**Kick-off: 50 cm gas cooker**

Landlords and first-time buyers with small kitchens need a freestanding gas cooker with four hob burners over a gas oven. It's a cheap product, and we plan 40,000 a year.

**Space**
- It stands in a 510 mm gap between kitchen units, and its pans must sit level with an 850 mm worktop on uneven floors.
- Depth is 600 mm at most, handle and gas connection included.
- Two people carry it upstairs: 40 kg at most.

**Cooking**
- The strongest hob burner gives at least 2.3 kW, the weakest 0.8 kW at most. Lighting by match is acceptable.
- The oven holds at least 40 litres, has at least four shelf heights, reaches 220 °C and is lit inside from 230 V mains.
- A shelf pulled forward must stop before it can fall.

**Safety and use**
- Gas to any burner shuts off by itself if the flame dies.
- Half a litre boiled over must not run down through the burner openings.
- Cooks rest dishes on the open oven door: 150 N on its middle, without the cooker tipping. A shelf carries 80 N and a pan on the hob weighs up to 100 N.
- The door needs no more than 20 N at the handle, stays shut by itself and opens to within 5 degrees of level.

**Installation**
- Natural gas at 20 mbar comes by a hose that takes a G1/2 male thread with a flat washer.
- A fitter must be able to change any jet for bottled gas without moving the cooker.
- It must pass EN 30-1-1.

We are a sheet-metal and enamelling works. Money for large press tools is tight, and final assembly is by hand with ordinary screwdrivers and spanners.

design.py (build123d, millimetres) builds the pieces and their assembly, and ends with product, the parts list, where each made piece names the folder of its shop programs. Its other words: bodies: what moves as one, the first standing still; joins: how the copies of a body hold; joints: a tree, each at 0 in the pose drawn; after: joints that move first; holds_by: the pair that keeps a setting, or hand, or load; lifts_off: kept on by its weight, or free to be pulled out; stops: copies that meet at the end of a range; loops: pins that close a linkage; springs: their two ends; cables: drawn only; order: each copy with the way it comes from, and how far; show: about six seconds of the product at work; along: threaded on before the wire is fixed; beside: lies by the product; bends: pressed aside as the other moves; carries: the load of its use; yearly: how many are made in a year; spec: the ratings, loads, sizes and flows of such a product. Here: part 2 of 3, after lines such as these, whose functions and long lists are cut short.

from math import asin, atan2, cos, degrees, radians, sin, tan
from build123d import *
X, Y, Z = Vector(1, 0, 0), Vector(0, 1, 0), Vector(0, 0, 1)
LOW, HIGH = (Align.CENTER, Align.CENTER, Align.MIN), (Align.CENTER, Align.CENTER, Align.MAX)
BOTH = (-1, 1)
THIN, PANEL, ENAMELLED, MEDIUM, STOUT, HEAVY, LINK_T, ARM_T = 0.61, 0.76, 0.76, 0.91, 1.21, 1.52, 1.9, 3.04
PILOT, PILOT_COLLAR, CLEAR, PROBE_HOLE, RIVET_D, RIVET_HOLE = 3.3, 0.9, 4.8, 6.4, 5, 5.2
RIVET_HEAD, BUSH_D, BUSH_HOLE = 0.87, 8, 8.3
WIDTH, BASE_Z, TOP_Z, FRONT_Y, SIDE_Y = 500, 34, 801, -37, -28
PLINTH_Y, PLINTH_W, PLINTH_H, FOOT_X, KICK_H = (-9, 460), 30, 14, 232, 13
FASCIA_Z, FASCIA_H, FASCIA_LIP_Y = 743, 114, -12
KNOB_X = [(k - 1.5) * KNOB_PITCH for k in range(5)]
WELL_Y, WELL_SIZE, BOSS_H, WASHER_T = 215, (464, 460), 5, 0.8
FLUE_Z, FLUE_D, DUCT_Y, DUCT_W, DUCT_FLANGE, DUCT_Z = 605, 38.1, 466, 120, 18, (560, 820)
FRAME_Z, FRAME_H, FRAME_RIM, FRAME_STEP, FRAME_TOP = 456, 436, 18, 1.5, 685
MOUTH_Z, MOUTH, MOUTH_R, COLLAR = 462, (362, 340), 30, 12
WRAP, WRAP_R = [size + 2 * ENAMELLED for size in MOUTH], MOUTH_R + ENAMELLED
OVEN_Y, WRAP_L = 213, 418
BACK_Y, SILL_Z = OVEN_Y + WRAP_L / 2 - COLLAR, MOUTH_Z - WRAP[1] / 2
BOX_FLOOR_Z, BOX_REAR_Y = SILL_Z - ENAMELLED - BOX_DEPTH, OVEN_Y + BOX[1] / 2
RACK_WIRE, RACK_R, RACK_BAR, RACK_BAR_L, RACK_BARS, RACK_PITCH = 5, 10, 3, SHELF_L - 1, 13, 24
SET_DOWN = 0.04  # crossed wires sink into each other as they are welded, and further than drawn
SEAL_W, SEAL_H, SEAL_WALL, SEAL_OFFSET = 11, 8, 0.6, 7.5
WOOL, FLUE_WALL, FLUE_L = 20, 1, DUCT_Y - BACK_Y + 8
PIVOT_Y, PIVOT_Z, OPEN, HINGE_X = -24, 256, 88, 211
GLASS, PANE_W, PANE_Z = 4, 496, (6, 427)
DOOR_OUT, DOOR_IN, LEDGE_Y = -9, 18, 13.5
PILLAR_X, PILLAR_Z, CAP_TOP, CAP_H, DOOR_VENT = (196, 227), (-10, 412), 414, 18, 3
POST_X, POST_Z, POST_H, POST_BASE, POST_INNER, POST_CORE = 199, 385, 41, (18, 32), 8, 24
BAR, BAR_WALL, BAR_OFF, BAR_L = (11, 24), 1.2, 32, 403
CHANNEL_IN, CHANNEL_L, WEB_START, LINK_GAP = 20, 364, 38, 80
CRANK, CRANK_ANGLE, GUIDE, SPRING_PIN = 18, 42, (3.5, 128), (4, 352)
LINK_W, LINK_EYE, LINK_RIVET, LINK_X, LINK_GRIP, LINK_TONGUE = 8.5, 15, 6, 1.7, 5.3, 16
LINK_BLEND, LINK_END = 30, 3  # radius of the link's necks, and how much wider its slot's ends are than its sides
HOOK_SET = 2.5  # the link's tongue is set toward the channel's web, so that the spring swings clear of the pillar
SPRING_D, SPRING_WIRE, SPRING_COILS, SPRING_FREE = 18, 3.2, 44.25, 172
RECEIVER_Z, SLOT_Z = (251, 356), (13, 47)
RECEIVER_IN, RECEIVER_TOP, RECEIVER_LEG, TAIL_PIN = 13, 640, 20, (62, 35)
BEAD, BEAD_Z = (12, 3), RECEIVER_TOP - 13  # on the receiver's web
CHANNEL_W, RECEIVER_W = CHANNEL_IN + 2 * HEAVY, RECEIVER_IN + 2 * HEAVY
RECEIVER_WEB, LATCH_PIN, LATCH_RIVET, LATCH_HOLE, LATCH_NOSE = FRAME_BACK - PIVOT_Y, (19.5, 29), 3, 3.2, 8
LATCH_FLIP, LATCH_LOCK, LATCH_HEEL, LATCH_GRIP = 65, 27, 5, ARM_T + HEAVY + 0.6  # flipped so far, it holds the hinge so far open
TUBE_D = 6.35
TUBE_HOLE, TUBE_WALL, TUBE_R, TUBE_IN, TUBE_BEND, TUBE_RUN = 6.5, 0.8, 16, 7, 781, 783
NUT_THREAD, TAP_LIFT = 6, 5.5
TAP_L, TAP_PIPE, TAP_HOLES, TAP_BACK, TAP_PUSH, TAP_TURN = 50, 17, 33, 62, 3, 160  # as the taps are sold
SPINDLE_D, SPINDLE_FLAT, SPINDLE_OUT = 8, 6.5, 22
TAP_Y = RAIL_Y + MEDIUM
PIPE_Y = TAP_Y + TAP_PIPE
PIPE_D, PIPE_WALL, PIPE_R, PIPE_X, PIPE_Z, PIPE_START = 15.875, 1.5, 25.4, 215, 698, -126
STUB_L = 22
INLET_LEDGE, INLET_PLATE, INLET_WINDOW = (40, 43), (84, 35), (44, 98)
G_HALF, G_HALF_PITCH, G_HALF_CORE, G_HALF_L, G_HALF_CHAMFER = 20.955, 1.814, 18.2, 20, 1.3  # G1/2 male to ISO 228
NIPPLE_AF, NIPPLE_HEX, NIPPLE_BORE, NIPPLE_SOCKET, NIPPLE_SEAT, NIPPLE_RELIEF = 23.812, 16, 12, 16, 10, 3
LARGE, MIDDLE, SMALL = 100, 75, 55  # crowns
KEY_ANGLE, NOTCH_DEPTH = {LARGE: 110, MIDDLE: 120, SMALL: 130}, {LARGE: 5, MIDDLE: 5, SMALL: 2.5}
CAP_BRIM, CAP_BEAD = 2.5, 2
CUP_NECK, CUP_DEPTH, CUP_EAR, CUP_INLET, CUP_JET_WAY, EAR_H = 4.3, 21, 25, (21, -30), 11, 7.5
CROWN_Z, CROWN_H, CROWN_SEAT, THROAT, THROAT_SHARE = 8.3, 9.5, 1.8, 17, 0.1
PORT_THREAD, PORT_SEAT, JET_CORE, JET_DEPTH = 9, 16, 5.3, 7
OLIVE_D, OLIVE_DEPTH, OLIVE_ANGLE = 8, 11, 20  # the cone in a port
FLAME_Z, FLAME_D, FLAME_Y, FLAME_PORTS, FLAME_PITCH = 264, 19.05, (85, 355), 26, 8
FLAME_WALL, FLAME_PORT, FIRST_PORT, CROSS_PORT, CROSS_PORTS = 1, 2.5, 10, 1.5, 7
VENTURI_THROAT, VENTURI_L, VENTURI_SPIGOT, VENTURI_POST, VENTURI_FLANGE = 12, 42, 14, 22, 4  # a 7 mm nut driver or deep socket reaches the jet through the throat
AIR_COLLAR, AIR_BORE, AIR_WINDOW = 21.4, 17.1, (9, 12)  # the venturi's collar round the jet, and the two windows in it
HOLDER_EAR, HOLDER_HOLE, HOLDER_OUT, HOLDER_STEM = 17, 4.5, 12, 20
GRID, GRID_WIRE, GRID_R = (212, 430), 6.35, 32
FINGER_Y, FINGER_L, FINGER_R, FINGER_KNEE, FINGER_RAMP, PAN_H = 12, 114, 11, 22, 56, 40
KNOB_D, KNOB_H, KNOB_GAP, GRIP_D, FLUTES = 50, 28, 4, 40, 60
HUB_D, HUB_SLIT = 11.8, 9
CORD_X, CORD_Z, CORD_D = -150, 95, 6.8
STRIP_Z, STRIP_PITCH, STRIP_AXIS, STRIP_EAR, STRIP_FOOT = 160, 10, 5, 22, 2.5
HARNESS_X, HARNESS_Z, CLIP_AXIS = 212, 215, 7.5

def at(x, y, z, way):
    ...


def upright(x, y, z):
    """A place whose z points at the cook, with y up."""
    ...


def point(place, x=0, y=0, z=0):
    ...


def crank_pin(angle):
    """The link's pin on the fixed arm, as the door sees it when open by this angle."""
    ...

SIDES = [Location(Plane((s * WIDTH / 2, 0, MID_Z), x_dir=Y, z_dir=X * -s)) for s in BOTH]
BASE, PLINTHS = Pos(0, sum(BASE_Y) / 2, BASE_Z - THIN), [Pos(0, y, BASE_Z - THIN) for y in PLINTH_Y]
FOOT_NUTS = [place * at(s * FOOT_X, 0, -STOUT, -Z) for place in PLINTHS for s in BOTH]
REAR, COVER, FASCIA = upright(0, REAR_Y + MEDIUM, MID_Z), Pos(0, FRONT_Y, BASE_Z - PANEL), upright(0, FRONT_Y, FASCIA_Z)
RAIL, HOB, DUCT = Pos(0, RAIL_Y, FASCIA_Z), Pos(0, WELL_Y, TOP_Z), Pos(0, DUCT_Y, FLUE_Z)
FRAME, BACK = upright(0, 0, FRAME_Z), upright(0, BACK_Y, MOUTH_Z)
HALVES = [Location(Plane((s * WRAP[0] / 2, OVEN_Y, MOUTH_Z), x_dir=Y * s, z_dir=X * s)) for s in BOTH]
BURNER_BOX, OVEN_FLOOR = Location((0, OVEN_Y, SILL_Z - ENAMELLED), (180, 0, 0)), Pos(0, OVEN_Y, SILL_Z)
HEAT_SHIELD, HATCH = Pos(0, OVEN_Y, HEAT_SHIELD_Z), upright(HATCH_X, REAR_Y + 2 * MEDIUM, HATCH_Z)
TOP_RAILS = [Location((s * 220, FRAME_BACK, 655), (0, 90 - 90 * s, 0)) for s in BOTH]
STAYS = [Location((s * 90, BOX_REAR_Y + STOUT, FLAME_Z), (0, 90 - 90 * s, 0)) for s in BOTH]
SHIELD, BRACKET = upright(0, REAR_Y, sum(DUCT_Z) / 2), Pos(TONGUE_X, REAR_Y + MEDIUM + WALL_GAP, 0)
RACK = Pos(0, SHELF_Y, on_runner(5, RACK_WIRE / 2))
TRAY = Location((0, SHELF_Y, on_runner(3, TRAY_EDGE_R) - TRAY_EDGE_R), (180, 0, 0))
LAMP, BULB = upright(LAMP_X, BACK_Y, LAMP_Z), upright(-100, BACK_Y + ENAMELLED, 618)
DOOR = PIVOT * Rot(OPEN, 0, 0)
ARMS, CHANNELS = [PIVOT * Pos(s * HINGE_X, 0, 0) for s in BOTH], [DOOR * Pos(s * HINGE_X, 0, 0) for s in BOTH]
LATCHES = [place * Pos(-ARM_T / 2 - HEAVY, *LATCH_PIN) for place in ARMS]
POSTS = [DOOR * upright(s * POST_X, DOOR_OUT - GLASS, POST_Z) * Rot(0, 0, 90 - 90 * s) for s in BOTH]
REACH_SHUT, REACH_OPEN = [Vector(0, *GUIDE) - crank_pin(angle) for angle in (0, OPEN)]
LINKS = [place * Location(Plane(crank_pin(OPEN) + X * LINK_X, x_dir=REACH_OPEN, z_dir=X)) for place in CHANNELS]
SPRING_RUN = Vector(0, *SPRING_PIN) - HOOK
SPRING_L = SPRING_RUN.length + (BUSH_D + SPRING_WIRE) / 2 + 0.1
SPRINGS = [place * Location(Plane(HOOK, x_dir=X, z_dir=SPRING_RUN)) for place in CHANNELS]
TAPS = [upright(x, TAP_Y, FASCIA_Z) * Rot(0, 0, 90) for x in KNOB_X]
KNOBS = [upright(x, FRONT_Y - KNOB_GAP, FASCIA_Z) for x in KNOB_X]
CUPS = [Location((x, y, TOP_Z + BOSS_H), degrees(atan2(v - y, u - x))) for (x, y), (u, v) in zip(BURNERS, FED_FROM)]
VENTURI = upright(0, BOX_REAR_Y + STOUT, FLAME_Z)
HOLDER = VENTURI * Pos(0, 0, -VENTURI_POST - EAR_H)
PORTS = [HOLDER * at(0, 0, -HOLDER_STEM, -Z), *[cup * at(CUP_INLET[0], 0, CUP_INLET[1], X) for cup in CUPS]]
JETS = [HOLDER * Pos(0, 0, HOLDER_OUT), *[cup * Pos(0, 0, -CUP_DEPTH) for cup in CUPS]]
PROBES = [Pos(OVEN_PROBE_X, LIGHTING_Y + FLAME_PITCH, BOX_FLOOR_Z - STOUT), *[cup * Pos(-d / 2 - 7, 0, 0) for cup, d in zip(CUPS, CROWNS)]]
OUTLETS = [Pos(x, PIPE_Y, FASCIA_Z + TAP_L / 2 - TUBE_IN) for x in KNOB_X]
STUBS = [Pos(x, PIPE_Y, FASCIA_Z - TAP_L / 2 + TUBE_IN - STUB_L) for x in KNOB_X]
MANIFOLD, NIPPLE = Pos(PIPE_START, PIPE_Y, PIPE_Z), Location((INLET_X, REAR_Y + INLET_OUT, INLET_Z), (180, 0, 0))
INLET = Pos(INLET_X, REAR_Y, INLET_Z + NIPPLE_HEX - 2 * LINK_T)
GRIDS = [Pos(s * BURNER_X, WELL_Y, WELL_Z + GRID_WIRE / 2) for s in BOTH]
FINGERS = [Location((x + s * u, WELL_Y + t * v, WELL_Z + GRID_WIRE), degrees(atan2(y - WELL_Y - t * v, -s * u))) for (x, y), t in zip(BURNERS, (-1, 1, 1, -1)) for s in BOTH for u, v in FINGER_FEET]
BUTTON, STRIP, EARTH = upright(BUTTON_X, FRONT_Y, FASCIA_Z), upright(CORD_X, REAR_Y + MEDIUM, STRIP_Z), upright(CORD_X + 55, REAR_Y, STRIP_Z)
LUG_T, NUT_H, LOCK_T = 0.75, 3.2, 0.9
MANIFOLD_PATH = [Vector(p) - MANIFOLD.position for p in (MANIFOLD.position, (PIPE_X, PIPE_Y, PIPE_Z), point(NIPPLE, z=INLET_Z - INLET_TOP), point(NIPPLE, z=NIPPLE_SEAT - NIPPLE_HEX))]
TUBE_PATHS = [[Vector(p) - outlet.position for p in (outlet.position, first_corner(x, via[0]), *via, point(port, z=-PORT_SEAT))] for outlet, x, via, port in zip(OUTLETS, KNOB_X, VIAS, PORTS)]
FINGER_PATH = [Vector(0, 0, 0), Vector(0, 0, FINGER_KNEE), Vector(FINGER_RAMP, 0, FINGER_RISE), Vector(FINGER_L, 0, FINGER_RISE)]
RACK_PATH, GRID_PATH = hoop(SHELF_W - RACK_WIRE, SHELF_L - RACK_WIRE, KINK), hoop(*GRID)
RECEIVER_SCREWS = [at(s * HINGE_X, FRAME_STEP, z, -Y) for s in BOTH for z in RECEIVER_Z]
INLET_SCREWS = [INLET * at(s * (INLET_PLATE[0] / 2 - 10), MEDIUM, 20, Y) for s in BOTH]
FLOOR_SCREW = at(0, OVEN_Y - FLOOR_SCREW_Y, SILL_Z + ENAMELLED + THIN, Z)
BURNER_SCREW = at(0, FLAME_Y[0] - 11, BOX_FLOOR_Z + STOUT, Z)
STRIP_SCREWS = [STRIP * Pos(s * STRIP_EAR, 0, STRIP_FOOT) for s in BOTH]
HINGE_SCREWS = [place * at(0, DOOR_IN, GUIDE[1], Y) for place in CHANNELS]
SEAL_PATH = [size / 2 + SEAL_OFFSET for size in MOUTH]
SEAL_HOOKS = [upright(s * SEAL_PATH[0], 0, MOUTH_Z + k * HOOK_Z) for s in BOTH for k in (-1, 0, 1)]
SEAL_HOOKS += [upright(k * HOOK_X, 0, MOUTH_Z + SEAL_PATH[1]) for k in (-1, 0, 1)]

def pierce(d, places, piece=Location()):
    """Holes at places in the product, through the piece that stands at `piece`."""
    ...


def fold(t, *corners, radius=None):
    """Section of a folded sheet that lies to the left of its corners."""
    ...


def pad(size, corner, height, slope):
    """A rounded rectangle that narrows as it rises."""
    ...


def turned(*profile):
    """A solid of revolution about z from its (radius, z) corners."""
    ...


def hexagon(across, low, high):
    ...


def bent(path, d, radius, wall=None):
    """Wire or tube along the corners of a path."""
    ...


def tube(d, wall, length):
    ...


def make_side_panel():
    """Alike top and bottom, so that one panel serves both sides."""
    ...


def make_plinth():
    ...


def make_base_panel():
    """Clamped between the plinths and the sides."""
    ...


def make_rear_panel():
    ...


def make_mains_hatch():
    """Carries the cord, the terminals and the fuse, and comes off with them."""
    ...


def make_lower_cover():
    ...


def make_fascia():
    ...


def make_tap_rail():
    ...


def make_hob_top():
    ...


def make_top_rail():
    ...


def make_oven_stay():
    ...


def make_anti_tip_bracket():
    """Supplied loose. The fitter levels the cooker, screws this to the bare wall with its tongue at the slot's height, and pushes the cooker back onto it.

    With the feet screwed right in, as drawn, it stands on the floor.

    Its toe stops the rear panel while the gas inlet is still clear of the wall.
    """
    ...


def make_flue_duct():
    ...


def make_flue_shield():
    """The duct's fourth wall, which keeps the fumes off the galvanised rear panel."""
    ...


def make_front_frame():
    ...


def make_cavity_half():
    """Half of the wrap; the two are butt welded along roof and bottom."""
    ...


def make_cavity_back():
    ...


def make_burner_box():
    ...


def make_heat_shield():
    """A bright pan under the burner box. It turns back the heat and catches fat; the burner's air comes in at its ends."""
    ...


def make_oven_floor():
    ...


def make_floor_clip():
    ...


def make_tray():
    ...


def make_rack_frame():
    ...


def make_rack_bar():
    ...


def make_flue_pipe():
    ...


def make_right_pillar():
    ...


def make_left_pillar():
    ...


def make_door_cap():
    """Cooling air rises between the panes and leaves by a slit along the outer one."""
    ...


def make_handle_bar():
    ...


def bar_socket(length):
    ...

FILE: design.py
def make_handle_post():
    """Stands on the pane; the bar enters its -x side."""
    width, length = POST_BASE
    outer = width - POST_INNER
    with BuildPart() as post:
        with BuildSketch(Plane.XZ) as side:
            Polygon((-POST_INNER, 0), (outer, 0), (outer - 4, POST_H), (0.5 - POST_INNER, POST_H), align=None)
            fillet(side.vertices().group_by(Axis.Y)[-1].sort_by(Axis.X)[-1], 9)
        extrude(amount=length / 2, both=True)
        with Locations((outer - width / 2, 0)):
            add(pad((width + 2, length), 4, POST_H + 1, 1), mode=Mode.INTERSECT)
        add(pad((12.4, length - 5), 2, POST_CORE, 1), mode=Mode.SUBTRACT)  # cored round the screw's boss
        Cone(4.2, 4.5, POST_CORE, align=LOW)
        Cone(1.75, 1.5, POST_CORE, align=LOW, mode=Mode.SUBTRACT)
        add(bar_socket(width), mode=Mode.SUBTRACT)
    return post.part

def make_hinge_arm():
    """The notch sits on the receiver's slot, and the tail bears up under its pin."""
    web, seat, top = RECEIVER_WEB, SLOT_Z[0], TAIL_PIN[1] - BUSH_D / 2
    outline = [(-7.5, -7.5), (4.5, -7.5), (20, seat - 2.5), (web - 0.2, seat - 2.5), (web - 0.2, seat), (web + HEAVY + 0.2, seat), (web + HEAVY + 2.6, seat - 2.5), (38, seat - 2.5)]
    outline += [(TAIL_PIN[0] + 7, 21), (TAIL_PIN[0] + 7, top), (24, top), (20, top + 5), (12, top + 5), (-1, 24), (-7.5, 5)]
    with BuildPart() as arm:
        with BuildSketch(Plane.YZ) as side:
            Polygon(*outline, align=None)
            fillet(side.vertices().group_by(Axis.Y)[0], 7)
            fillet(side.vertices().filter_by(lambda v: v.Y > 20), 2)
            Circle(BUSH_HOLE / 2, mode=Mode.SUBTRACT)
            with Locations((crank_pin(0).Y, crank_pin(0).Z)):
                Circle(LINK_RIVET / 2 + 0.1, mode=Mode.SUBTRACT)
            with Locations(LATCH_PIN):
                Circle(LATCH_HOLE / 2, mode=Mode.SUBTRACT)
        extrude(amount=ARM_T / 2, both=True)
    return arm.part


def make_hinge_latch():
    """Up, it lies on the receiver with its nose under the slot's end, so that the arm can't lift.

    Flipped toward the door, its heel lies on the link's rivet and its fork catches the channel's web:
    the spring can't shut the hinge, and the door lifts off.
    """
    face, top, pin = RECEIVER_WEB - LATCH_PIN[0] - 0.02, SLOT_Z[1] - LATCH_PIN[1] - 0.3, Vector(LATCH_PIN)
    fork = (Vector(DOOR_IN - ENAMELLED, WEB_START).rotate(Axis.Z, LATCH_LOCK) - pin).rotate(Axis.Z, -LATCH_FLIP)
    horn, ledge = [fork + way.rotate(Axis.Z, LATCH_LOCK - LATCH_FLIP) for way in (Y * 4, X * -3)]
    rivet = (Vector(crank_pin(0).Y, crank_pin(0).Z) - pin).rotate(Axis.Z, -LATCH_FLIP)
    heel = rivet.rotate(Axis.Z, -degrees(asin((RIVET_HEAD * LINK_RIVET + LATCH_HEEL / 2) / rivet.length)))
    with BuildPart() as latch:
        with BuildSketch(Plane.YZ) as side:
            Polygon((2.6, -3.3), (face, 0), (face, top - 6), (face + 2.5, top - 5), (face + 2.5, top - 1.3), (face, top), (face, horn.Y), horn, fork, ledge, (-1, ledge.Y - 1), (-1, 0), align=None)
            SlotArc(Edge.make_line((0, 0), heel), LATCH_HEEL)
            fillet(side.vertices().filter_by(lambda v: abs(v.X + 1) < 0.01 and 0 < v.Y < top), 3)
            Circle(4.25)
            Circle(LATCH_HOLE / 2, mode=Mode.SUBTRACT)
        extrude(amount=HEAVY)
    return latch.part


def make_hinge_channel():
    half, low, high = CHANNEL_W / 2, DOOR_OUT + 1.5, DOOR_IN - ENAMELLED
    with BuildPart() as channel:
        with BuildSketch(Plane.XY.offset(PILLAR_Z[0] + 1)):
            add(fold(HEAVY, (half, low), (half, high), (-half, high), (-half, low)))
        extrude(amount=CHANNEL_L - PILLAR_Z[0] - 1)
        with Locations((0, high, 0)):
            Box(2 * CHANNEL_W, 8, 2 * WEB_START, mode=Mode.SUBTRACT)  # the latch bears on this edge
        with Locations((LINK_X - 1 + CHANNEL_W / 2, high, 0)):
            Box(CHANNEL_W, 8, 2 * LINK_GAP, mode=Mode.SUBTRACT)  # the link swings out here
        with Locations(*[at(0, *place, X) for place in ((0, 0), GUIDE, SPRING_PIN)]):
            Hole(RIVET_HOLE / 2)
        pierce(PILOT, HINGE_SCREWS, CHANNELS[0])
    return channel.part


def make_hinge_link():
    """The guide bush runs in its slot, whose far end stops the open door."""
    slot = Vector(REACH_SHUT.length - 2, 0), Vector(REACH_OPEN.length - (BUSH_HOLE - BUSH_D) / 2 + 0.01, 0)
    hook = Vector(REACH_OPEN.length + LINK_TONGUE, -HOOK_SET)
    with BuildPart() as link:
        with BuildSketch() as blank:
            SlotArc(Edge.make_line((0, 0), slot[0]), LINK_W)
            SlotArc(Edge.make_line(slot[0] - X * LINK_END, slot[1] + X * LINK_END), LINK_EYE)
            SlotArc(Edge.make_line((slot[1].X, -HOOK_SET), hook + X * 1.5), LINK_W)
            Circle(LINK_EYE / 2)
            fillet(blank.vertices().filter_by(lambda v: abs(abs(v.Y) - LINK_W / 2) < 0.01), LINK_BLEND)
            fillet(blank.vertices().filter_by(lambda v: slot[1].X + LINK_END + 1 < v.X < hook.X), LINK_EYE / 2)
            Circle(LINK_RIVET / 2 + 0.1, mode=Mode.SUBTRACT)
            SlotArc(Edge.make_line(*slot), BUSH_HOLE, mode=Mode.SUBTRACT)
            with Locations(hook + X * 0.7):
                Circle(2.1, mode=Mode.SUBTRACT)  # the spring hooks in here
        extrude(amount=LINK_T)
    return link.part


def make_hinge_spring():
    """Its hooks stand crossed: one goes through the link, the other round a bush."""
    with BuildPart() as spring:
        add(tube(SPRING_D, SPRING_WIRE, SPRING_L))
        with Locations(at(0, 0, SPRING_RUN.length, X)):
            Hole(BUSH_D / 2 + 0.1)
    return spring.part

def make_hinge_receiver():
    """A post behind the frame: a bead at its top bears on the frame's raised field, which spreads the door's moment over the oven's height."""
    half, web, low, high = RECEIVER_W / 2, RECEIVER_WEB, RECEIVER_Z[0] - PIVOT_Z - 9, RECEIVER_TOP - PIVOT_Z
    deep, leg, pin = TAIL_PIN[0] + 10, web + RECEIVER_LEG, TAIL_PIN[1]
    with BuildPart() as receiver:
        with BuildSketch(Plane.XY.offset(low)):
            add(fold(HEAVY, (-half, deep), (-half, web), (half, web), (half, deep)))
        extrude(amount=high - low)
        with BuildSketch(Plane.YZ):
            Polygon((web, low), (leg, low), (deep, pin - 12), (deep, pin + 12), (leg, pin + 75), (leg, high), (web, high), align=None)
        extrude(amount=half, both=True, mode=Mode.INTERSECT)
        with Locations((0, web, sum(SLOT_Z) / 2)):
            Box(ARM_T + 0.4, 2 * HEAVY, SLOT_Z[1] - SLOT_Z[0], mode=Mode.SUBTRACT)
        with Locations((0, web, SLOT_Z[1])):
            Box(ARM_T + 2 * HEAVY + 0.6, 2 * HEAVY, LATCH_NOSE, align=HIGH, mode=Mode.SUBTRACT)
        with Locations(at(0, *TAIL_PIN, X)):
            Hole(RIVET_HOLE / 2)
        bead = pad([side + 2 * FRAME_STEP for side in BEAD], 1 + FRAME_STEP, FRAME_STEP, 45)
        with Locations(Plane((0, web, BEAD_Z - PIVOT_Z), x_dir=Z, z_dir=-Y)):
            add(bead)
            add(Pos(0, 0, -HEAVY) * bead, mode=Mode.SUBTRACT)
        pierce(PILOT, RECEIVER_SCREWS, ARMS[0])
    return receiver.part


# ---- Gas system, pan supports and knobs


def make_manifold():
    with BuildPart() as manifold:
        add(bent(MANIFOLD_PATH, PIPE_D, PIPE_R, PIPE_WALL))
        with Locations(*[(x - PIPE_START, 0) for x in KNOB_X]):
            Cylinder(TUBE_HOLE / 2, PIPE_D, align=LOW, mode=Mode.SUBTRACT)
    return manifold.part


def make_manifold_plug():
    with BuildPart() as plug:
        Cylinder(12.75 / 2, ARM_T, align=LOW)
    return plug.part


def make_tap_stub():
    return tube(TUBE_D, TUBE_WALL, STUB_L)

def make_inlet_nipple():
    """G1/2 male, with a flat end for the hose's washer."""
    r, core, seat = G_HALF / 2, G_HALF_CORE / 2, NIPPLE_SEAT - NIPPLE_HEX
    with BuildPart() as nipple:
        add(hexagon(NIPPLE_AF, -NIPPLE_HEX, 0))
        add(turned((0, 0), (core, 0), (core, NIPPLE_RELIEF), (r, NIPPLE_RELIEF), (r, G_HALF_L - G_HALF_CHAMFER), (r - G_HALF_CHAMFER, G_HALF_L), (0, G_HALF_L)))
        Hole(NIPPLE_BORE / 2)
        with Locations((0, 0, seat)):
            Cylinder(NIPPLE_SOCKET / 2, NIPPLE_SEAT, align=HIGH, mode=Mode.SUBTRACT)
    return nipple.part


def make_inlet_bracket():
    """Brazed round the nipple's hexagon and screwed to the rear panel, it takes the fitter's torque and the hose's pull."""
    (width, reach), (wide, high) = INLET_LEDGE, INLET_PLATE
    with BuildPart() as bracket:
        with BuildSketch(Plane.YZ):
            add(fold(LINK_T, (-LINK_T, high), (-LINK_T, 0), (reach, 0)))
        extrude(amount=width / 2, both=True)
        with BuildSketch(Plane.XZ), Locations((0, high)):
            RectangleRounded(wide, high - 4 * LINK_T, 3, align=(Align.CENTER, Align.MAX))
        extrude(amount=LINK_T)
        add(INLET.inverse() * NIPPLE * hexagon(NIPPLE_AF + 0.2, -NIPPLE_HEX, 0), mode=Mode.SUBTRACT)
        pierce(PILOT, INLET_SCREWS, INLET)
    return bracket.part


def make_delivery_tube(tap):
    return bent(TUBE_PATHS[tap], TUBE_D, TUBE_R, TUBE_WALL)


def olive_cone(radius):
    """The corner at which the olive's seat has narrowed to this radius."""
    return radius, -OLIVE_DEPTH - (OLIVE_D / 2 - radius) / tan(radians(OLIVE_ANGLE))


def cored_port(place, depth):
    """What a core pin leaves of a tube's port: a tapered lead, and the olive's seat in the casting's dense skin."""
    with Locations(place):
        add(turned((0, 0), (4.4, 0), olive_cone(OLIVE_D / 2), olive_cone(2.9), (2.8, 0.8 - PORT_SEAT), (1.8, 0.3 - PORT_SEAT), (1.5, -depth), (0, -depth)), mode=Mode.SUBTRACT)


def drilled(d, depth):
    """A hole down from z = 0 that ends in the drill's point."""
    return turned((0, 0), (d / 2, 0), (d / 2, -depth), (0, -depth - 0.3 * d))


def tube_port(place, depth):
    """M10 x 1 for a tube screw, a seat for the tube's end, and the gas way behind it."""
    with Locations(place):
        Cylinder(5, PORT_THREAD, align=HIGH, mode=Mode.SUBTRACT)
        Cylinder(4.5, OLIVE_DEPTH, align=HIGH, mode=Mode.SUBTRACT)
        add(drilled(TUBE_HOLE, PORT_SEAT), mode=Mode.SUBTRACT)
        Cylinder(2, depth, align=HIGH, mode=Mode.SUBTRACT)


def jet_seat(place, depth):
    """M6 x 0.75 for a jet."""
    with Locations(place):
        Cylinder(3, JET_DEPTH, align=HIGH, mode=Mode.SUBTRACT)
        add(drilled(JET_CORE, depth), mode=Mode.SUBTRACT)


def keys(d, radius):
    """Three places, spaced by the burner's size, so that a crown seats on its own cup only."""
    return Locations(*[Rot(0, 0, k * KEY_ANGLE[d]) * Pos(radius, 0) for k in (-1, 0, 1)])


def cast_burner_cup(d):
    face, axis = CUP_INLET
    with BuildPart() as cup:
        add(turned((0, -CUP_DEPTH - 2.5), (19, -CUP_DEPTH - 2.5), (20, -3), (22.8, -3), (23, 0), (19.7, 0), (19.4, CUP_NECK), (0, CUP_NECK)))
        with Locations(Rot(180, 0, 0)):
            add(pad((11, 2 * CUP_EAR + 11), 3, EAR_H, 2))  # ears
        with Locations(Location((face / 2 - 3.5, 0, 0), (180, 0, 0))):
            add(pad((face + 7.5, 16.5), 3, 7.5 - axis, 1))  # inlet boss
        add(turned((0, -CUP_DEPTH), (15, -CUP_DEPTH), (16.2, 1.2 - CUP_DEPTH), (17.2, CUP_NECK), (0, CUP_NECK)), mode=Mode.SUBTRACT)
        with keys(d, 18), Locations(at(0, 0, CUP_NECK, -Z)):
            add(pad((8, 3.8), 0.5, CUP_NECK - CROWN_SEAT, 3), mode=Mode.SUBTRACT)  # notches for the crown's teeth
        cored_port(at(face, 0, axis, X), face - 1)
        with Locations((0, 0, -CUP_DEPTH)):
            Cone(2, 2.3, 5.5, align=HIGH, mode=Mode.SUBTRACT)
    return cup.part


def make_burner_cup(d):
    face, axis = CUP_INLET
    with BuildPart() as cup:
        add(cast_burner_cup(d))
        tube_port(at(face, 0, axis, X), face)
        jet_seat(Pos(0, 0, -CUP_DEPTH), CUP_JET_WAY)
        with GridLocations(1, 2 * CUP_EAR, 1, 2):
            Hole(2)
    return cup.part


def make_crown(d):
    """The throat, sized to the jet, hangs into the cup on three teeth; the flames burn at the notches, held by a ring of flame in the rebate under the cap."""
    r, bore = d / 2, d * THROAT_SHARE / 2
    with BuildPart() as crown:
        add(turned((bore, -THROAT), (bore + 2, -THROAT), (bore + 3.5, 0), (r, 0), (r - 0.35, CROWN_H - 1), (r - 1.3, CROWN_H - 1), (r - 1.4, CROWN_H), (r - 3, CROWN_H), (r - 3.5, 3.5), (r - 4.5, 2.5), (bore + 2.5, 2.5), (bore + 1.3, 1.3)))
        with keys(d, 11 + bore / 2), Locations(Rot(180, 0, 0)):
            add(pad((18 - bore, 3.5), 0.6, CROWN_Z - CROWN_SEAT, 2))
        with PolarLocations(r - 2, d // 2 - 4, start_angle=180), Locations(Location((0, 0, CROWN_H), (180, 0, 0))):  # the first notch faces the thermocouple
            add(pad((7, 2), 0.4, NOTCH_DEPTH[d], 3), mode=Mode.SUBTRACT)
    return crown.part


def drawn_burner_cap(d):
    """Flat over the flames; a bead centres it inside the crown."""
    r = d / 2 - 3.5
    with BuildPart() as shell:
        with BuildSketch(Plane.XZ):
            add(fold(STOUT, (0, 0), (r - 12, 0), (r - 8, -CAP_BEAD), (r - 3.5, -CAP_BEAD), (r - 0.5, 0), (d, 0), radius=2.5))
        revolve(axis=Axis.Z)
    return shell.part


def make_burner_cap(d):
    with BuildPart() as cap:
        add(drawn_burner_cap(d))
        Cylinder(d / 2 + CAP_BRIM, CROWN_H, mode=Mode.INTERSECT)
    return cap.part


def cast_jet_holder():
    with BuildPart() as holder:
        add(pad((2 * HOLDER_EAR + 12, 20), 9, EAR_H, 2))
        add(turned((0, -HOLDER_STEM), (7.4, -HOLDER_STEM), (7.9, 0), (8.5, 0), (8.1, HOLDER_OUT), (0, HOLDER_OUT)))
        cored_port(at(0, 0, -HOLDER_STEM, -Z), HOLDER_STEM + 3)
        with Locations((0, 0, HOLDER_OUT)):
            Cone(2, 2.4, HOLDER_OUT - 5, align=HIGH, mode=Mode.SUBTRACT)
    return holder.part


def make_jet_holder():
    with BuildPart() as holder:
        add(cast_jet_holder())
        tube_port(at(0, 0, -HOLDER_STEM, -Z), HOLDER_STEM)
        jet_seat(Pos(0, 0, HOLDER_OUT), HOLDER_OUT + 1)
        with GridLocations(2 * HOLDER_EAR, 1, 2, 1):
            Hole(HOLDER_HOLE / 2)
    return holder.part


def make_oven_venturi():
    """Its posts hold the jet off the throat; two windows in the collar between them meter the cool air that it draws in. The burner slips onto its nose."""
    throat, shoulder, spigot = VENTURI_THROAT / 2, VENTURI_L - VENTURI_SPIGOT, FLAME_D / 2 - FLAME_WALL - 0.05
    with BuildPart() as venturi:
        with Locations(Rot(180, 0, 0)):
            add(pad((2 * HOLDER_EAR + 14, 22), 10, VENTURI_FLANGE, 2))
            Cone(AIR_COLLAR / 2, AIR_COLLAR / 2 - 0.5, VENTURI_POST, align=LOW)
            add(pad((2 * HOLDER_EAR, 3), 1, VENTURI_POST, 1.5))  # webs from the collar to the posts
            with GridLocations(2 * HOLDER_EAR, 1, 2, 1):
                Cone(5.3, 4.9, VENTURI_POST, align=LOW)
                Cone(HOLDER_HOLE / 2, HOLDER_HOLE / 2 + 0.4, VENTURI_POST, align=LOW, mode=Mode.SUBTRACT)
        add(turned((0, 0), (9.8, 0), (9.3, shoulder), (spigot, shoulder), (spigot - 0.3, VENTURI_L), (0, VENTURI_L)))
        add(turned((0, -VENTURI_POST), (AIR_BORE / 2, -VENTURI_POST), (throat + 1.8, -VENTURI_FLANGE), (throat + 0.6, -2), (throat, 0), (throat + 1.15, VENTURI_L), (0, VENTURI_L)), mode=Mode.SUBTRACT)
        with Locations((0, 0, -VENTURI_POST)):
            add(pad((AIR_WINDOW[0], AIR_COLLAR + 4), 1, AIR_WINDOW[1], 3), mode=Mode.SUBTRACT)
    return venturi.part


FLAME_L, FLAME_HOLES = FLAME_Y[1] - FLAME_Y[0], [FIRST_PORT + k * FLAME_PITCH for k in range(FLAME_PORTS)]
CROSS_HOLES = [Rot(0, 0, -180 * (k + 1) / (CROSS_PORTS + 1)) * at(FLAME_D / 2, 0, z, X) for z in (FLAME_HOLES[0], FLAME_HOLES[-1]) for k in range(CROSS_PORTS)]


def make_oven_burner():
    with BuildPart() as burner:
        add(tube(FLAME_D, FLAME_WALL, FLAME_L))
        with Locations(*[at(0, 0, z, X) for z in FLAME_HOLES]):
            Hole(FLAME_PORT / 2)
        pierce(CROSS_PORT, CROSS_HOLES)  # over the top at both ends, they carry the flame from one row to the other
    return burner.part


def make_burner_foot():
    """Shuts the burner's front end and stands on the burner box."""
    with BuildPart() as foot:
        with BuildSketch(Plane.YZ):
            add(fold(STOUT, (-19, 0), (0, 0), (0, FLAME_Z - BOX_FLOOR_Z + 13)))
        extrude(amount=13, both=True)
        pierce(CLEAR, [BURNER_SCREW], Pos(0, FLAME_Y[0], BOX_FLOOR_Z))
    return foot.part


def make_support_frame():
    return bent(GRID_PATH, GRID_WIRE, GRID_R)


def make_support_finger():
    return bent(FINGER_PATH, GRID_WIRE, FINGER_R)


KNOB_SEAT = SPINDLE_OUT - (TAP_Y - FRONT_Y) - KNOB_GAP


def make_knob():
    r, grip, face = KNOB_D / 2, GRIP_D / 2, KNOB_H
    with BuildPart() as knob:
        add(turned((0, 0), (r, 0), (r - 0.1, 2.5), (grip, 7), (0, 7)))
        for z, tip in ((6, grip + 0.2), (face - 3, grip - 0.4)):  # fluted grip
            with BuildSketch(Plane.XY.offset(z)):
                Polygon(*[Vector(tip - 0.5 * (k % 2), 0).rotate(Axis.Z, k * 180 / FLUTES) for k in range(2 * FLUTES)], align=None)
        loft(ruled=True)
        add(turned((0, face - 3), (grip - 1, face - 3), (grip - 1.1, face), (12.5, face), (10.5, face - 1.2), (0, face - 1.2)))
        fillet(knob.edges().group_by(Axis.Z)[-1].sort_by(SortBy.RADIUS)[-1], 1.5)
        add(turned((HUB_D / 2, 0), (r - 2, 0), (r - 2.1, 1.5), (grip - 2.2, 6), (grip - 3, face - 2.3), (13, face - 2.3), (11, face - 3.4), (HUB_D / 2 + 0.3, face - 3.4)), mode=Mode.SUBTRACT)
        with BuildSketch():  # tight on the tap's flatted spindle
            Circle(SPINDLE_D / 2 - 0.04)
            with Locations((SPINDLE_D / 2 - SPINDLE_FLAT + 0.04, 0)):
                Rectangle(SPINDLE_D, SPINDLE_D, align=(Align.MAX, Align.CENTER), mode=Mode.SUBTRACT)
        extrude(amount=KNOB_SEAT, mode=Mode.SUBTRACT)
        Cone(4.5, 4.1, 4, align=LOW, mode=Mode.SUBTRACT)  # lead-in
        add(pad((1.6, HUB_D + 2), 0.3, HUB_SLIT, 1), mode=Mode.SUBTRACT)  # slit, which a spring ring closes on the spindle
        with Locations((0.7, 0, KNOB_SEAT)):
            Cone(2.9, 2.6, face - 3.4 - KNOB_SEAT, align=LOW, mode=Mode.SUBTRACT)
        with Locations((0, 15, face)):
            Box(0.9, 8, 0.8, mode=Mode.SUBTRACT)  # pointer
        for start, end in ((10, 80), (100, TAP_TURN - 10)):  # scale: off, full flame, low flame
            with BuildSketch(Plane.XZ.rotated((0, 0, 90 - end))):
                with Locations((r - 2.3, 4.4)):
                    Rectangle(1, 1.8)
            revolve(axis=Axis.Z, revolution_arc=end - start)
        with Locations(*[Rot(0, 0, -angle) * Pos(0, r - 2.3, 3) for angle in (0, 90, TAP_TURN)]):
            Cone(1.6, 1.4, 2.6, align=LOW)
    return knob.part


# ---- Bought parts


def make_screw(d, length, head, height):
    """Pan head with a cross recess."""
    with BuildPart() as screw:
        Cylinder(head / 2, height, align=LOW)
        fillet(screw.edges().sort_by(Axis.Z)[-1], height / 2)
        with Locations((0, 0, height)):
            Box(0.55 * head, 0.12 * head, height, mode=Mode.SUBTRACT)
            Box(0.12 * head, 0.55 * head, height, mode=Mode.SUBTRACT)
        Cylinder(d / 2, length, align=HIGH)
    return screw.part


def make_handle_screw():
    """With the door's cap off, a spanner reaches its head between the panes."""
    with BuildPart() as screw:
        add(hexagon(7, 0, 2.8))
        Cylinder(2.1, 19, align=HIGH)
    return screw.part


def make_knob_ring():
    """An open ring of spring steel, as it sits on the knob's hub."""
    r = HUB_D / 2
    with BuildPart() as ring:
        add(turned((r + 0.01, 1), (r + 0.61, 1), (r + 0.68, 7), (r + 0.08, 7)))
        with Locations((0, r, 0)):
            Box(1.5, 3, 8, align=LOW, mode=Mode.SUBTRACT)
    return ring.part


def make_bush(length):
    """The rivet clamps it between the cheeks, and it takes the bending."""
    return tube(BUSH_D, (BUSH_D - RIVET_HOLE) / 2, length)


def make_nut(d, across, height):
    with BuildPart() as nut:
        add(hexagon(across, 0, height))
        Hole(d / 2)
    return nut.part


def make_rivet(grip, d=RIVET_D):
    r, head, high = d / 2, RIVET_HEAD * d, 0.6 * d
    return turned((0, high), (r, 0.75 * high), (head, 0), (r, 0), (r, -grip), (head, -grip), (r, -grip - 0.75 * high), (0, -grip - high))


def make_foot():
    with BuildPart() as foot:
        add(turned((0, 0), (12.5, 0), (12.5, 4), (9, 4), (7, 6), (3, 6), (3, 51), (0, 51)))
        add(hexagon(12, 6, 11))
    return foot.part


def make_clinch_nut():
    return turned((3, -0.9), (4.35, -0.9), (4.35, 0), (5.5, 0), (5.5, 4), (3, 4))


def make_outer_pane():
    with BuildPart() as pane:
        with BuildSketch(Plane.XZ.offset(-DOOR_OUT)):
            with Locations((0, sum(PANE_Z) / 2)):
                RectangleRounded(PANE_W, PANE_Z[1] - PANE_Z[0], 2)
            with Locations((-POST_X, POST_Z), (POST_X, POST_Z)):
                Circle(3, mode=Mode.SUBTRACT)
        extrude(amount=GLASS)
    return pane.part


def make_inner_pane():
    with BuildPart() as pane:
        with BuildSketch(Plane.XZ.offset(-LEDGE_Y)):
            with Locations((0, sum(PILLAR_Z) / 2)):
                RectangleRounded(2 * PILLAR_X[0] - 3, PILLAR_Z[1] - PILLAR_Z[0] - 2, 2)
        extrude(amount=-GLASS)
    return pane.part


def make_door_seal():
    """Hollow profile round three sides of the mouth; its ends curl under the lower corners."""
    (x, y), radius = SEAL_PATH, MOUTH_R + SEAL_OFFSET
    with BuildPart() as seal:
        with BuildLine() as path:
            run = FilletPolyline((x, radius - y), (x, y), (-x, y), (-x, radius - y), radius=radius)
            JernArc(run @ 0, (0, -1), radius, -35)
            JernArc(run @ 1, (0, -1), radius, 35)
        with BuildSketch(Plane(path.wire() @ 0, x_dir=Z, z_dir=path.wire() % 0)):
            with Locations((SEAL_H / 2, 0)):
                RectangleRounded(SEAL_H, SEAL_W, 3.5)
            offset(amount=-SEAL_WALL, mode=Mode.SUBTRACT)
        sweep(path=path.wire())
        with Locations(*[upright(0, 0, MOUTH_Z).inverse() * hook for hook in SEAL_HOOKS]):
            add(turned((0, 0.5), (1.4, 0.5), (1.4, -1.05), (2, -1.05), (1, -4), (0, -4)))
    return seal.part


def make_insulation():
    """A hood over roof, sides and back."""
    width, height = [size + 2 * ENAMELLED for size in WRAP]
    with BuildPart() as hood:
        with BuildSketch(Plane.XY.offset(-COLLAR - WOOL)):
            RectangleRounded(width + 2 * WOOL, height + 2 * WOOL, WRAP_R + ENAMELLED + WOOL)
        extrude(amount=WRAP_L + WOOL - 4)
        with BuildSketch(Plane.XY.offset(-COLLAR - 0.5)):
            RectangleRounded(width, height, WRAP_R + ENAMELLED)
        extrude(amount=WRAP_L, mode=Mode.SUBTRACT)
        split(bisect_by=Plane.ZX.offset(20 - height / 2))
        with Locations(BACK.inverse() * LAMP, (0, FLUE_Z - MOUTH_Z)):
            Cylinder(22, 2 * (COLLAR + WOOL), mode=Mode.SUBTRACT)
        with Locations(BACK.inverse() * BULB):
            Cylinder(7, 2 * (COLLAR + WOOL), mode=Mode.SUBTRACT)
    return hood.part

def make_tap_body():
    with BuildPart() as body:
        with BuildSketch():
            SlotOverall(TAP_HOLES + 10, 10)
            Circle(12.5)
        extrude(amount=-4)
        add(turned((0, 0), (12, 0), (12, -32), (9, -32), (9, 7 - TAP_BACK), (6.5, 7 - TAP_BACK), (6.5, -TAP_BACK), (4, -TAP_BACK), (4, 7 - TAP_BACK), (0, 7 - TAP_BACK)))
        with Locations(at(0, 0, -TAP_PIPE, X)):
            Cylinder(6.5, TAP_L - 18)
            Cylinder(5, TAP_L)  # M10 x 1 at both ends
            Hole(3.2)
        with Locations((0, 0, -4)):
            Cylinder(6.05, TAP_PIPE + 1, align=HIGH, mode=Mode.SUBTRACT)  # the plug's seat
        with GridLocations(TAP_HOLES, 1, 2, 1):
            Hole(2, 6)
        Hole(SPINDLE_D / 2 + 0.1, 5)
    return body.part


def make_tap_plug():
    with BuildPart() as plug:
        with Locations((0, 0, -4)):
            Cylinder(6, TAP_PIPE + 1, align=HIGH)
            Hole(SPINDLE_D / 2 + 0.05, 4.5 + TAP_PUSH)
        with Locations(at(0, 0, -TAP_PIPE, Y)):
            Hole(2.3)  # the gas way, across the pipes when shut
    return plug.part


def make_tap_spindle():
    with BuildPart() as spindle:
        with Locations((0, 0, -8)):
            Cylinder(SPINDLE_D / 2, SPINDLE_OUT + 8, align=LOW)
        with Locations((0, SPINDLE_FLAT, SPINDLE_OUT)):
            Box(SPINDLE_D, SPINDLE_D, 24, mode=Mode.SUBTRACT)
    return spindle.part


def make_jet(bore):
    with BuildPart() as jet:
        add(turned((0, -4.5), (3, -4.5), (3, 2.5), (2.1, 3.5), (0, 3.5)))
        add(hexagon(7, 0, 2.5))
        add(turned((0, -4.5), (1.5, -4.5), (1.5, 1), (bore / 2, 2), (bore / 2, 3.5), (0, 3.5)), mode=Mode.SUBTRACT)
    return jet.part


def make_tube_nut():
    """With its olive; z = 0 is the end of the tap's thread."""
    with BuildPart() as nut:
        add(hexagon(12, -NUT_THREAD, 5))
        Hole(TUBE_D / 2)
        Cylinder(5, NUT_THREAD, align=HIGH, mode=Mode.SUBTRACT)
    return nut.part


def make_tube_screw():
    """With its olive, whose nose is wedged into the port's cone."""
    nose = olive_cone(TUBE_HOLE / 2 + 0.1)
    with BuildPart() as screw:
        add(hexagon(11, 2.5, 7.5))
        add(turned((0, 2.5), (5, 2.5), (5, -7.5), (OLIVE_D / 2, -7.5), olive_cone(OLIVE_D / 2), nose, (0, nose[1])))
        Hole(TUBE_D / 2)
    return screw.part


def make_probe(d, length):
    """A sensor with an M6 neck, a collar behind the sheet and a tail for its lead."""
    return turned((0, -14), (1.5, -14), (1.5, -4), (5, -4), (5, 0), (3, 0), (3, 7), (d / 2, 7), (d / 2, length - 1), (0, length))


def make_lamp_housing():
    with BuildPart() as housing:
        add(turned((11, -26), (17, -26), (17, 0), (23, 0), (23, 1), (16, 1), (16, -25), (11, -25)))
        with BuildSketch(Plane.XZ):  # springs that snap behind the wall
            Polygon((16.5, -1.05), (18.4, -1.05), (18.4, -3), (16.5, -14), align=None)
            mirror(about=Plane.YZ)
        extrude(amount=3, both=True)
    return housing.part


def make_lamp_holder():
    with BuildPart() as holder:
        add(turned((0, -52), (14, -52), (14, -26), (10.9, -26), (10.9, -24), (7, -24), (7, -47), (0, -47)))  # E14
        with Locations((-6, 0, -60), (6, 0, -60)):
            Box(0.8, 6.3, 8.5, align=LOW)  # tab terminals
    return holder.part


def make_lamp_bulb():
    with BuildPart() as bulb:
        add(turned((0, -47), (2.4, -47), (6.95, -42), (6.95, -20), (11, -12), (11, 2), (0, 2)))
        fillet(bulb.edges().sort_by(Axis.Z)[-1], 10)
    return bulb.part


def make_lamp_cover():
    with BuildPart() as cover:
        add(turned((13.4, -8), (15.9, -8), (15.9, 1), (21, 1), (21, 5), (16.8, 5), (16.8, 22), (0, 22), (0, 18.6), (9.8, 18.6), (13.4, 15)))
        fillet(cover.edges().sort_by(Axis.Z)[-1], 6)
    return cover.part

def make_button_body():
    with BuildPart() as body:
        add(turned((0, -26), (7, -26), (7, -15), (8, -15), (8, 0), (10.5, 0), (10, 1.5), (7.5, 3), (6.6, 3), (6.6, -3), (0, -3)))
        with Locations((-4, 0, -26), (4, 0, -26)):
            Box(0.5, 2.8, 7, align=HIGH)  # tab terminals
    return body.part


def make_button_cap():
    with BuildPart() as cap:
        add(turned((0, -0.5), (6.5, -0.5), (6.5, 7), (0, 7)))
        fillet(cap.edges().sort_by(Axis.Z)[-1], 1.5)
    return cap.part


def make_strip_housing():
    """Its fixing ears lie beyond the end walls, 7 mm from the nearest pole."""
    with BuildPart() as housing:
        with BuildSketch():
            SlotCenterToCenter(2 * STRIP_EAR, 8)
        extrude(amount=STRIP_FOOT)
        Box(3 * STRIP_PITCH + 2, 20, STRIP_AXIS + 4, align=LOW)
        with GridLocations(STRIP_PITCH, 1, 3, 1):
            with GridLocations(1, 8.4, 1, 2):
                Cylinder(3, STRIP_AXIS + 10, align=LOW)  # the clamp screws lie in these towers
            with Locations(at(0, 0, STRIP_AXIS, Y)):
                Hole(2.23)
        with GridLocations(2 * STRIP_EAR, 1, 2, 1):
            Hole(1.6)
    return housing.part


def make_strip_tubes():
    with BuildPart() as tubes:
        with GridLocations(STRIP_PITCH, 1, 3, 1), Locations(at(0, -6.25, STRIP_AXIS, Y)):
            add(tube(4.4, 0.8, 12.5))
    return tubes.part


def make_wire_clip():
    with BuildPart() as clip:
        add(turned((0, -5), (1.5, -5), (2.8, -1.3), (2.3, -1.3), (2.3, 0), (5, 0), (5, 1.5), (2, 1.5), (2, 3), (0, 3)))
        with Locations(at(-2.5, 0, CLIP_AXIS, X)):
            add(tube(10.5, 1.25, 5))
    return clip.part


def make_ring_terminal():
    with BuildPart() as terminal:
        with BuildSketch():
            Circle(4)
            Rectangle(2.8, 8, align=(Align.CENTER, Align.MIN))
            Circle(2.15, mode=Mode.SUBTRACT)
        extrude(amount=LUG_T)
        with Locations(at(0, 7, 1.65, Y)):
            add(tube(3.3, 0.75, 10))
    return terminal.part


def make_fuse_holder():
    """Its cap unscrews outside the panel."""
    with BuildPart() as holder:
        add(turned((0, -26), (5, -26), (5, -9), (6, -9), (6, 0), (7.5, 0), (7.5, 3), (6, 3), (6, 10), (0, 10)))
        with Locations((-3, 0, -26), (3, 0, -26)):
            Box(0.5, 4.8, 7, align=HIGH)  # tab terminals
    return holder.part


def make_cord_bushing():
    with BuildPart() as bushing:
        add(turned((0, -9.6), (5.1, -9.6), (6.5, -1), (5.9, -1), (5.9, 0), (0, 0)))
        Box(14, 10.6, 20, mode=Mode.INTERSECT)
        Cylinder(7.5, 6.4, align=LOW)
        Hole(CORD_D / 2)
    return bushing.part


def make_mains_plug():
    """CEE 7/7."""
    with BuildPart() as plug:
        add(turned((0, 0), (18.4, 0), (18.4, 17.5), (19.5, 17.5), (19.5, 21.5), (9, 38), (5, 60), (0, 60)))
        with GridLocations(1, 19, 1, 2):
            Cylinder(2.4, 19, align=HIGH)
    return plug.part


if __name__ == "__main__":
    sheet_screw, short_screw, long_screw = [make_screw(4.2, length, 8, 3.4) for length in (9.5, 6.5, 38)]
    m4x6, m4x8, m4x12 = [make_screw(4, length, 8, 3.1) for length in (6, 8, 12)]
    m4_nut, m6_nut, long_rivet, long_bush = make_nut(4, 7, NUT_H), make_nut(6, 10, 3), make_rivet(CHANNEL_W), make_bush(CHANNEL_IN)
    side, plinth, half, knob, finger, bar = make_side_panel(), make_plinth(), make_cavity_half(), make_knob(), make_support_finger(), make_rack_bar()
    cup, tube_nut, medium_crown, medium_cap = make_burner_cup(MIDDLE), make_tube_nut(), make_crown(MIDDLE), make_burner_cap(MIDDLE)
    on_cups, on_crowns = [[place * Pos(0, 0, z) for place in CUPS] for z in (CROWN_Z, CROWN_Z + CROWN_H)]
    assembly = Compound(children=[
        FRAME * make_front_frame(),  # Front frame-1
        *[place * half for place in HALVES],  # Cavity half
        BACK * make_cavity_back(),  # Cavity back-1
        BURNER_BOX * make_burner_box(),  # Burner box-1
        HEAT_SHIELD * make_heat_shield(),  # Heat shield-1
        at(0, BACK_Y - 2, FLUE_Z, Y) * make_flue_pipe(),  # Flue pipe-1
        BACK * make_insulation(),  # Insulation-1
        *[place * side for place in SIDES],  # Side panel
        BASE * make_base_panel(),  # Base panel-1
        *[place * plinth for place in PLINTHS],  # Plinth
        *[place * make_clinch_nut() for place in FOOT_NUTS],  # Foot nut
        *[Pos(s * FOOT_X, y, 0) * make_foot() for y in PLINTH_Y for s in BOTH],  # Foot
        *[place * Pos(0, 0, 4) * m6_nut for place in FOOT_NUTS],  # Lock nut
        *[place * make_top_rail() for place in TOP_RAILS],  # Top rail
        *[place * make_oven_stay() for place in STAYS],  # Oven stay
        REAR * make_rear_panel(),  # Rear panel-1
        HATCH * make_mains_hatch(),  # Mains hatch-1
        SHIELD * make_flue_shield(),  # Flue shield-1
        DUCT * make_flue_duct(),  # Flue duct-1
        BRACKET * make_anti_tip_bracket(),  # Anti-tip bracket-1
        COVER * make_lower_cover(),  # Lower cover-1
        RAIL * make_tap_rail(),  # Tap rail-1
        FASCIA * make_fascia(),  # Fascia-1
        HOB * make_hob_top(),  # Hob top-1
        OVEN_FLOOR * make_oven_floor(),  # Oven floor-1
        Pos(point(FLOOR_SCREW, z=-THIN)) * make_floor_clip(),  # Floor clip-1
        upright(0, 0, MOUTH_Z) * make_door_seal(),  # Door seal-1
        RACK * make_rack_frame(),  # Rack frame-1
        *[RACK * at((k - RACK_BARS // 2) * RACK_PITCH, 0, (RACK_WIRE + RACK_BAR) / 2 - SET_DOWN, Y) * bar for k in range(RACK_BARS)],  # Rack bar
        TRAY * make_tray(),  # Tray-1
        *[place * make_hinge_receiver() for place in ARMS],  # Hinge receiver
        *[place * at(RECEIVER_W / 2, *TAIL_PIN, X) * make_rivet(RECEIVER_W) for place in ARMS],  # Receiver pin
        *[place * at(-RECEIVER_IN / 2, *TAIL_PIN, X) * make_bush(RECEIVER_IN) for place in ARMS],  # Receiver bush
        *[place * make_hinge_arm() for place in ARMS],  # Hinge arm
        *[place * make_hinge_latch() for place in LATCHES],  # Hinge latch
        *[place * at(0, 0, 0, -X) * tube(7, 1.9, 0.5) for place in LATCHES],  # Latch washer
        *[place * at(ARM_T / 2, *LATCH_PIN, X) * make_rivet(LATCH_GRIP, LATCH_RIVET) for place in ARMS],  # Latch pin
        *[place * make_hinge_channel() for place in CHANNELS],  # Hinge channel
        *[place * make_hinge_link() for place in LINKS],  # Hinge link
        *[place * make_hinge_spring() for place in SPRINGS],  # Hinge spring
        *[place * at(s * (CHANNEL_IN / 2 - 0.1), 0, 0, X * -s) * tube(11, 1.4, 8.3) for place in CHANNELS for s in BOTH],  # Hinge spacer
        *[place * at(-CHANNEL_IN / 2, 0, 0, X) * long_bush for place in CHANNELS],  # Pivot bush
        *[place * at(-CHANNEL_IN / 2, *GUIDE, X) * long_bush for place in CHANNELS],  # Guide bush
        *[place * at(-CHANNEL_IN / 2, *SPRING_PIN, X) * long_bush for place in CHANNELS],  # Spring bush
        *[place * at(CHANNEL_W / 2, 0, 0, X) * long_rivet for place in CHANNELS],  # Pivot pin
        *[place * at(CHANNEL_W / 2, *GUIDE, X) * long_rivet for place in CHANNELS],  # Guide pin
        *[place * at(CHANNEL_W / 2, *SPRING_PIN, X) * long_rivet for place in CHANNELS],  # Spring pin
        *[place * Pos(0, 0, LINK_T + 0.1) * make_rivet(LINK_GRIP, LINK_RIVET) for place in LINKS],  # Link pin
        DOOR * make_outer_pane(),  # Outer pane-1
        DOOR * make_inner_pane(),  # Inner pane-1
        DOOR * make_left_pillar(),  # Left pillar-1
        DOOR * make_right_pillar(),  # Right pillar-1
        DOOR * make_door_cap(),  # Door cap-1
        *[place * make_handle_post() for place in POSTS],  # Handle post
        DOOR * Location((0, DOOR_OUT - GLASS - BAR_OFF, POST_Z), (0, 90, 90)) * make_handle_bar(),  # Handle bar-1
        *[place * at(0, 0, -GLASS, -Z) * tube(9, 2.35, WASHER_T) for place in POSTS],  # Handle washer
        *[place * at(0, 0, -GLASS - WASHER_T, -Z) * make_handle_screw() for place in POSTS],  # Handle screw
        MANIFOLD * make_manifold(),  # Manifold-1
        MANIFOLD * Rot(0, 90, 0) * make_manifold_plug(),  # Manifold plug-1
        *[place * make_tap_stub() for place in STUBS],  # Tap stub
        NIPPLE * make_inlet_nipple(),  # Inlet nipple-1
        INLET * make_inlet_bracket(),  # Inlet bracket-1
        TAPS[0] * make_tap_body(),  # Thermostat body-1
        TAPS[0] * make_tap_plug(),  # Thermostat plug-1
        TAPS[0] * make_tap_spindle(),  # Thermostat spindle-1
        *[place * make_tap_body() for place in TAPS[1:]],  # Tap body
        *[place * make_tap_plug() for place in TAPS[1:]],  # Tap plug
        *[place * make_tap_spindle() for place in TAPS[1:]],  # Tap spindle
        *[at(x, PIPE_Y, FASCIA_Z - TAP_L / 2, -Z) * tube_nut for x in KNOB_X],  # Stub nut
        *[at(x, PIPE_Y, FASCIA_Z + TAP_L / 2, Z) * tube_nut for x in KNOB_X],  # Tube nut
        *[place * knob for place in KNOBS],  # Knob
        *[place * make_knob_ring() for place in KNOBS],  # Knob ring
        OUTLETS[0] * make_delivery_tube(0),  # Oven tube-1
        OUTLETS[1] * make_delivery_tube(1),  # Front left tube-1
        OUTLETS[2] * make_delivery_tube(2),  # Rear left tube-1
        OUTLETS[3] * make_delivery_tube(3),  # Rear right tube-1
        OUTLETS[4] * make_delivery_tube(4),  # Front right tube-1
        *[place * make_tube_screw() for place in PORTS],  # Tube screw
        *[place * cup for place in CUPS[:2]],  # Burner cup
        CUPS[2] * make_burner_cup(SMALL),  # Small burner cup-1
        CUPS[3] * make_burner_cup(LARGE),  # Large burner cup-1
        JETS[0] * make_jet(0.97),  # Oven jet-1
        *[place * make_jet(1.01) for place in JETS[1:3]],  # Medium jet
        JETS[3] * make_jet(0.58),  # Small jet-1
        JETS[4] * make_jet(1.15),  # Large jet-1
        *[place * medium_crown for place in on_cups[:2]],  # Medium crown
        on_cups[2] * make_crown(SMALL),  # Small crown-1
        on_cups[3] * make_crown(LARGE),  # Large crown-1
        *[place * medium_cap for place in on_crowns[:2]],  # Medium cap
        on_crowns[2] * make_burner_cap(SMALL),  # Small cap-1
        on_crowns[3] * make_burner_cap(LARGE),  # Large cap-1
        VENTURI * make_oven_venturi(),  # Oven venturi-1
        HOLDER * make_jet_holder(),  # Jet holder-1
        Location((0, FLAME_Y[0], FLAME_Z), (-90, 0, 0)) * make_oven_burner(),  # Oven burner-1

        Pos(0, FLAME_Y[0], BOX_FLOOR_Z) * make_burner_foot(),  # Burner foot-1
        *[place * make_probe(3.5, 22) for place in PROBES],  # Thermocouple
        BULB * make_probe(4, 107),  # Thermostat bulb-1
        *[place * Pos(0, 0, t) * m6_nut for place, t in zip(PROBES + [BULB], [STOUT] + 5 * [ENAMELLED])],  # Probe nut
        *[place * make_support_frame() for place in GRIDS],  # Support frame
        *[place * finger for place in FINGERS],  # Support finger
        LAMP * make_lamp_housing(),  # Lamp housing-1
        LAMP * make_lamp_holder(),  # Lamp holder-1
        LAMP * make_lamp_bulb(),  # Lamp bulb-1
        LAMP * make_lamp_cover(),  # Lamp cover-1
        BUTTON * make_button_body(),  # Lamp switch-1
        BUTTON * make_button_cap(),  # Lamp button-1
        BUTTON * Pos(0, 0, -THIN - 3) * make_nut(16, 18, 3),  # Switch nut-1
        STRIP * make_strip_housing(),  # Terminal strip housing-1
        STRIP * make_strip_tubes(),  # Terminal strip tubes-1
        *[place * make_screw(2.9, 6.5, 5.5, 2.4) for place in STRIP_SCREWS],  # Strip screw
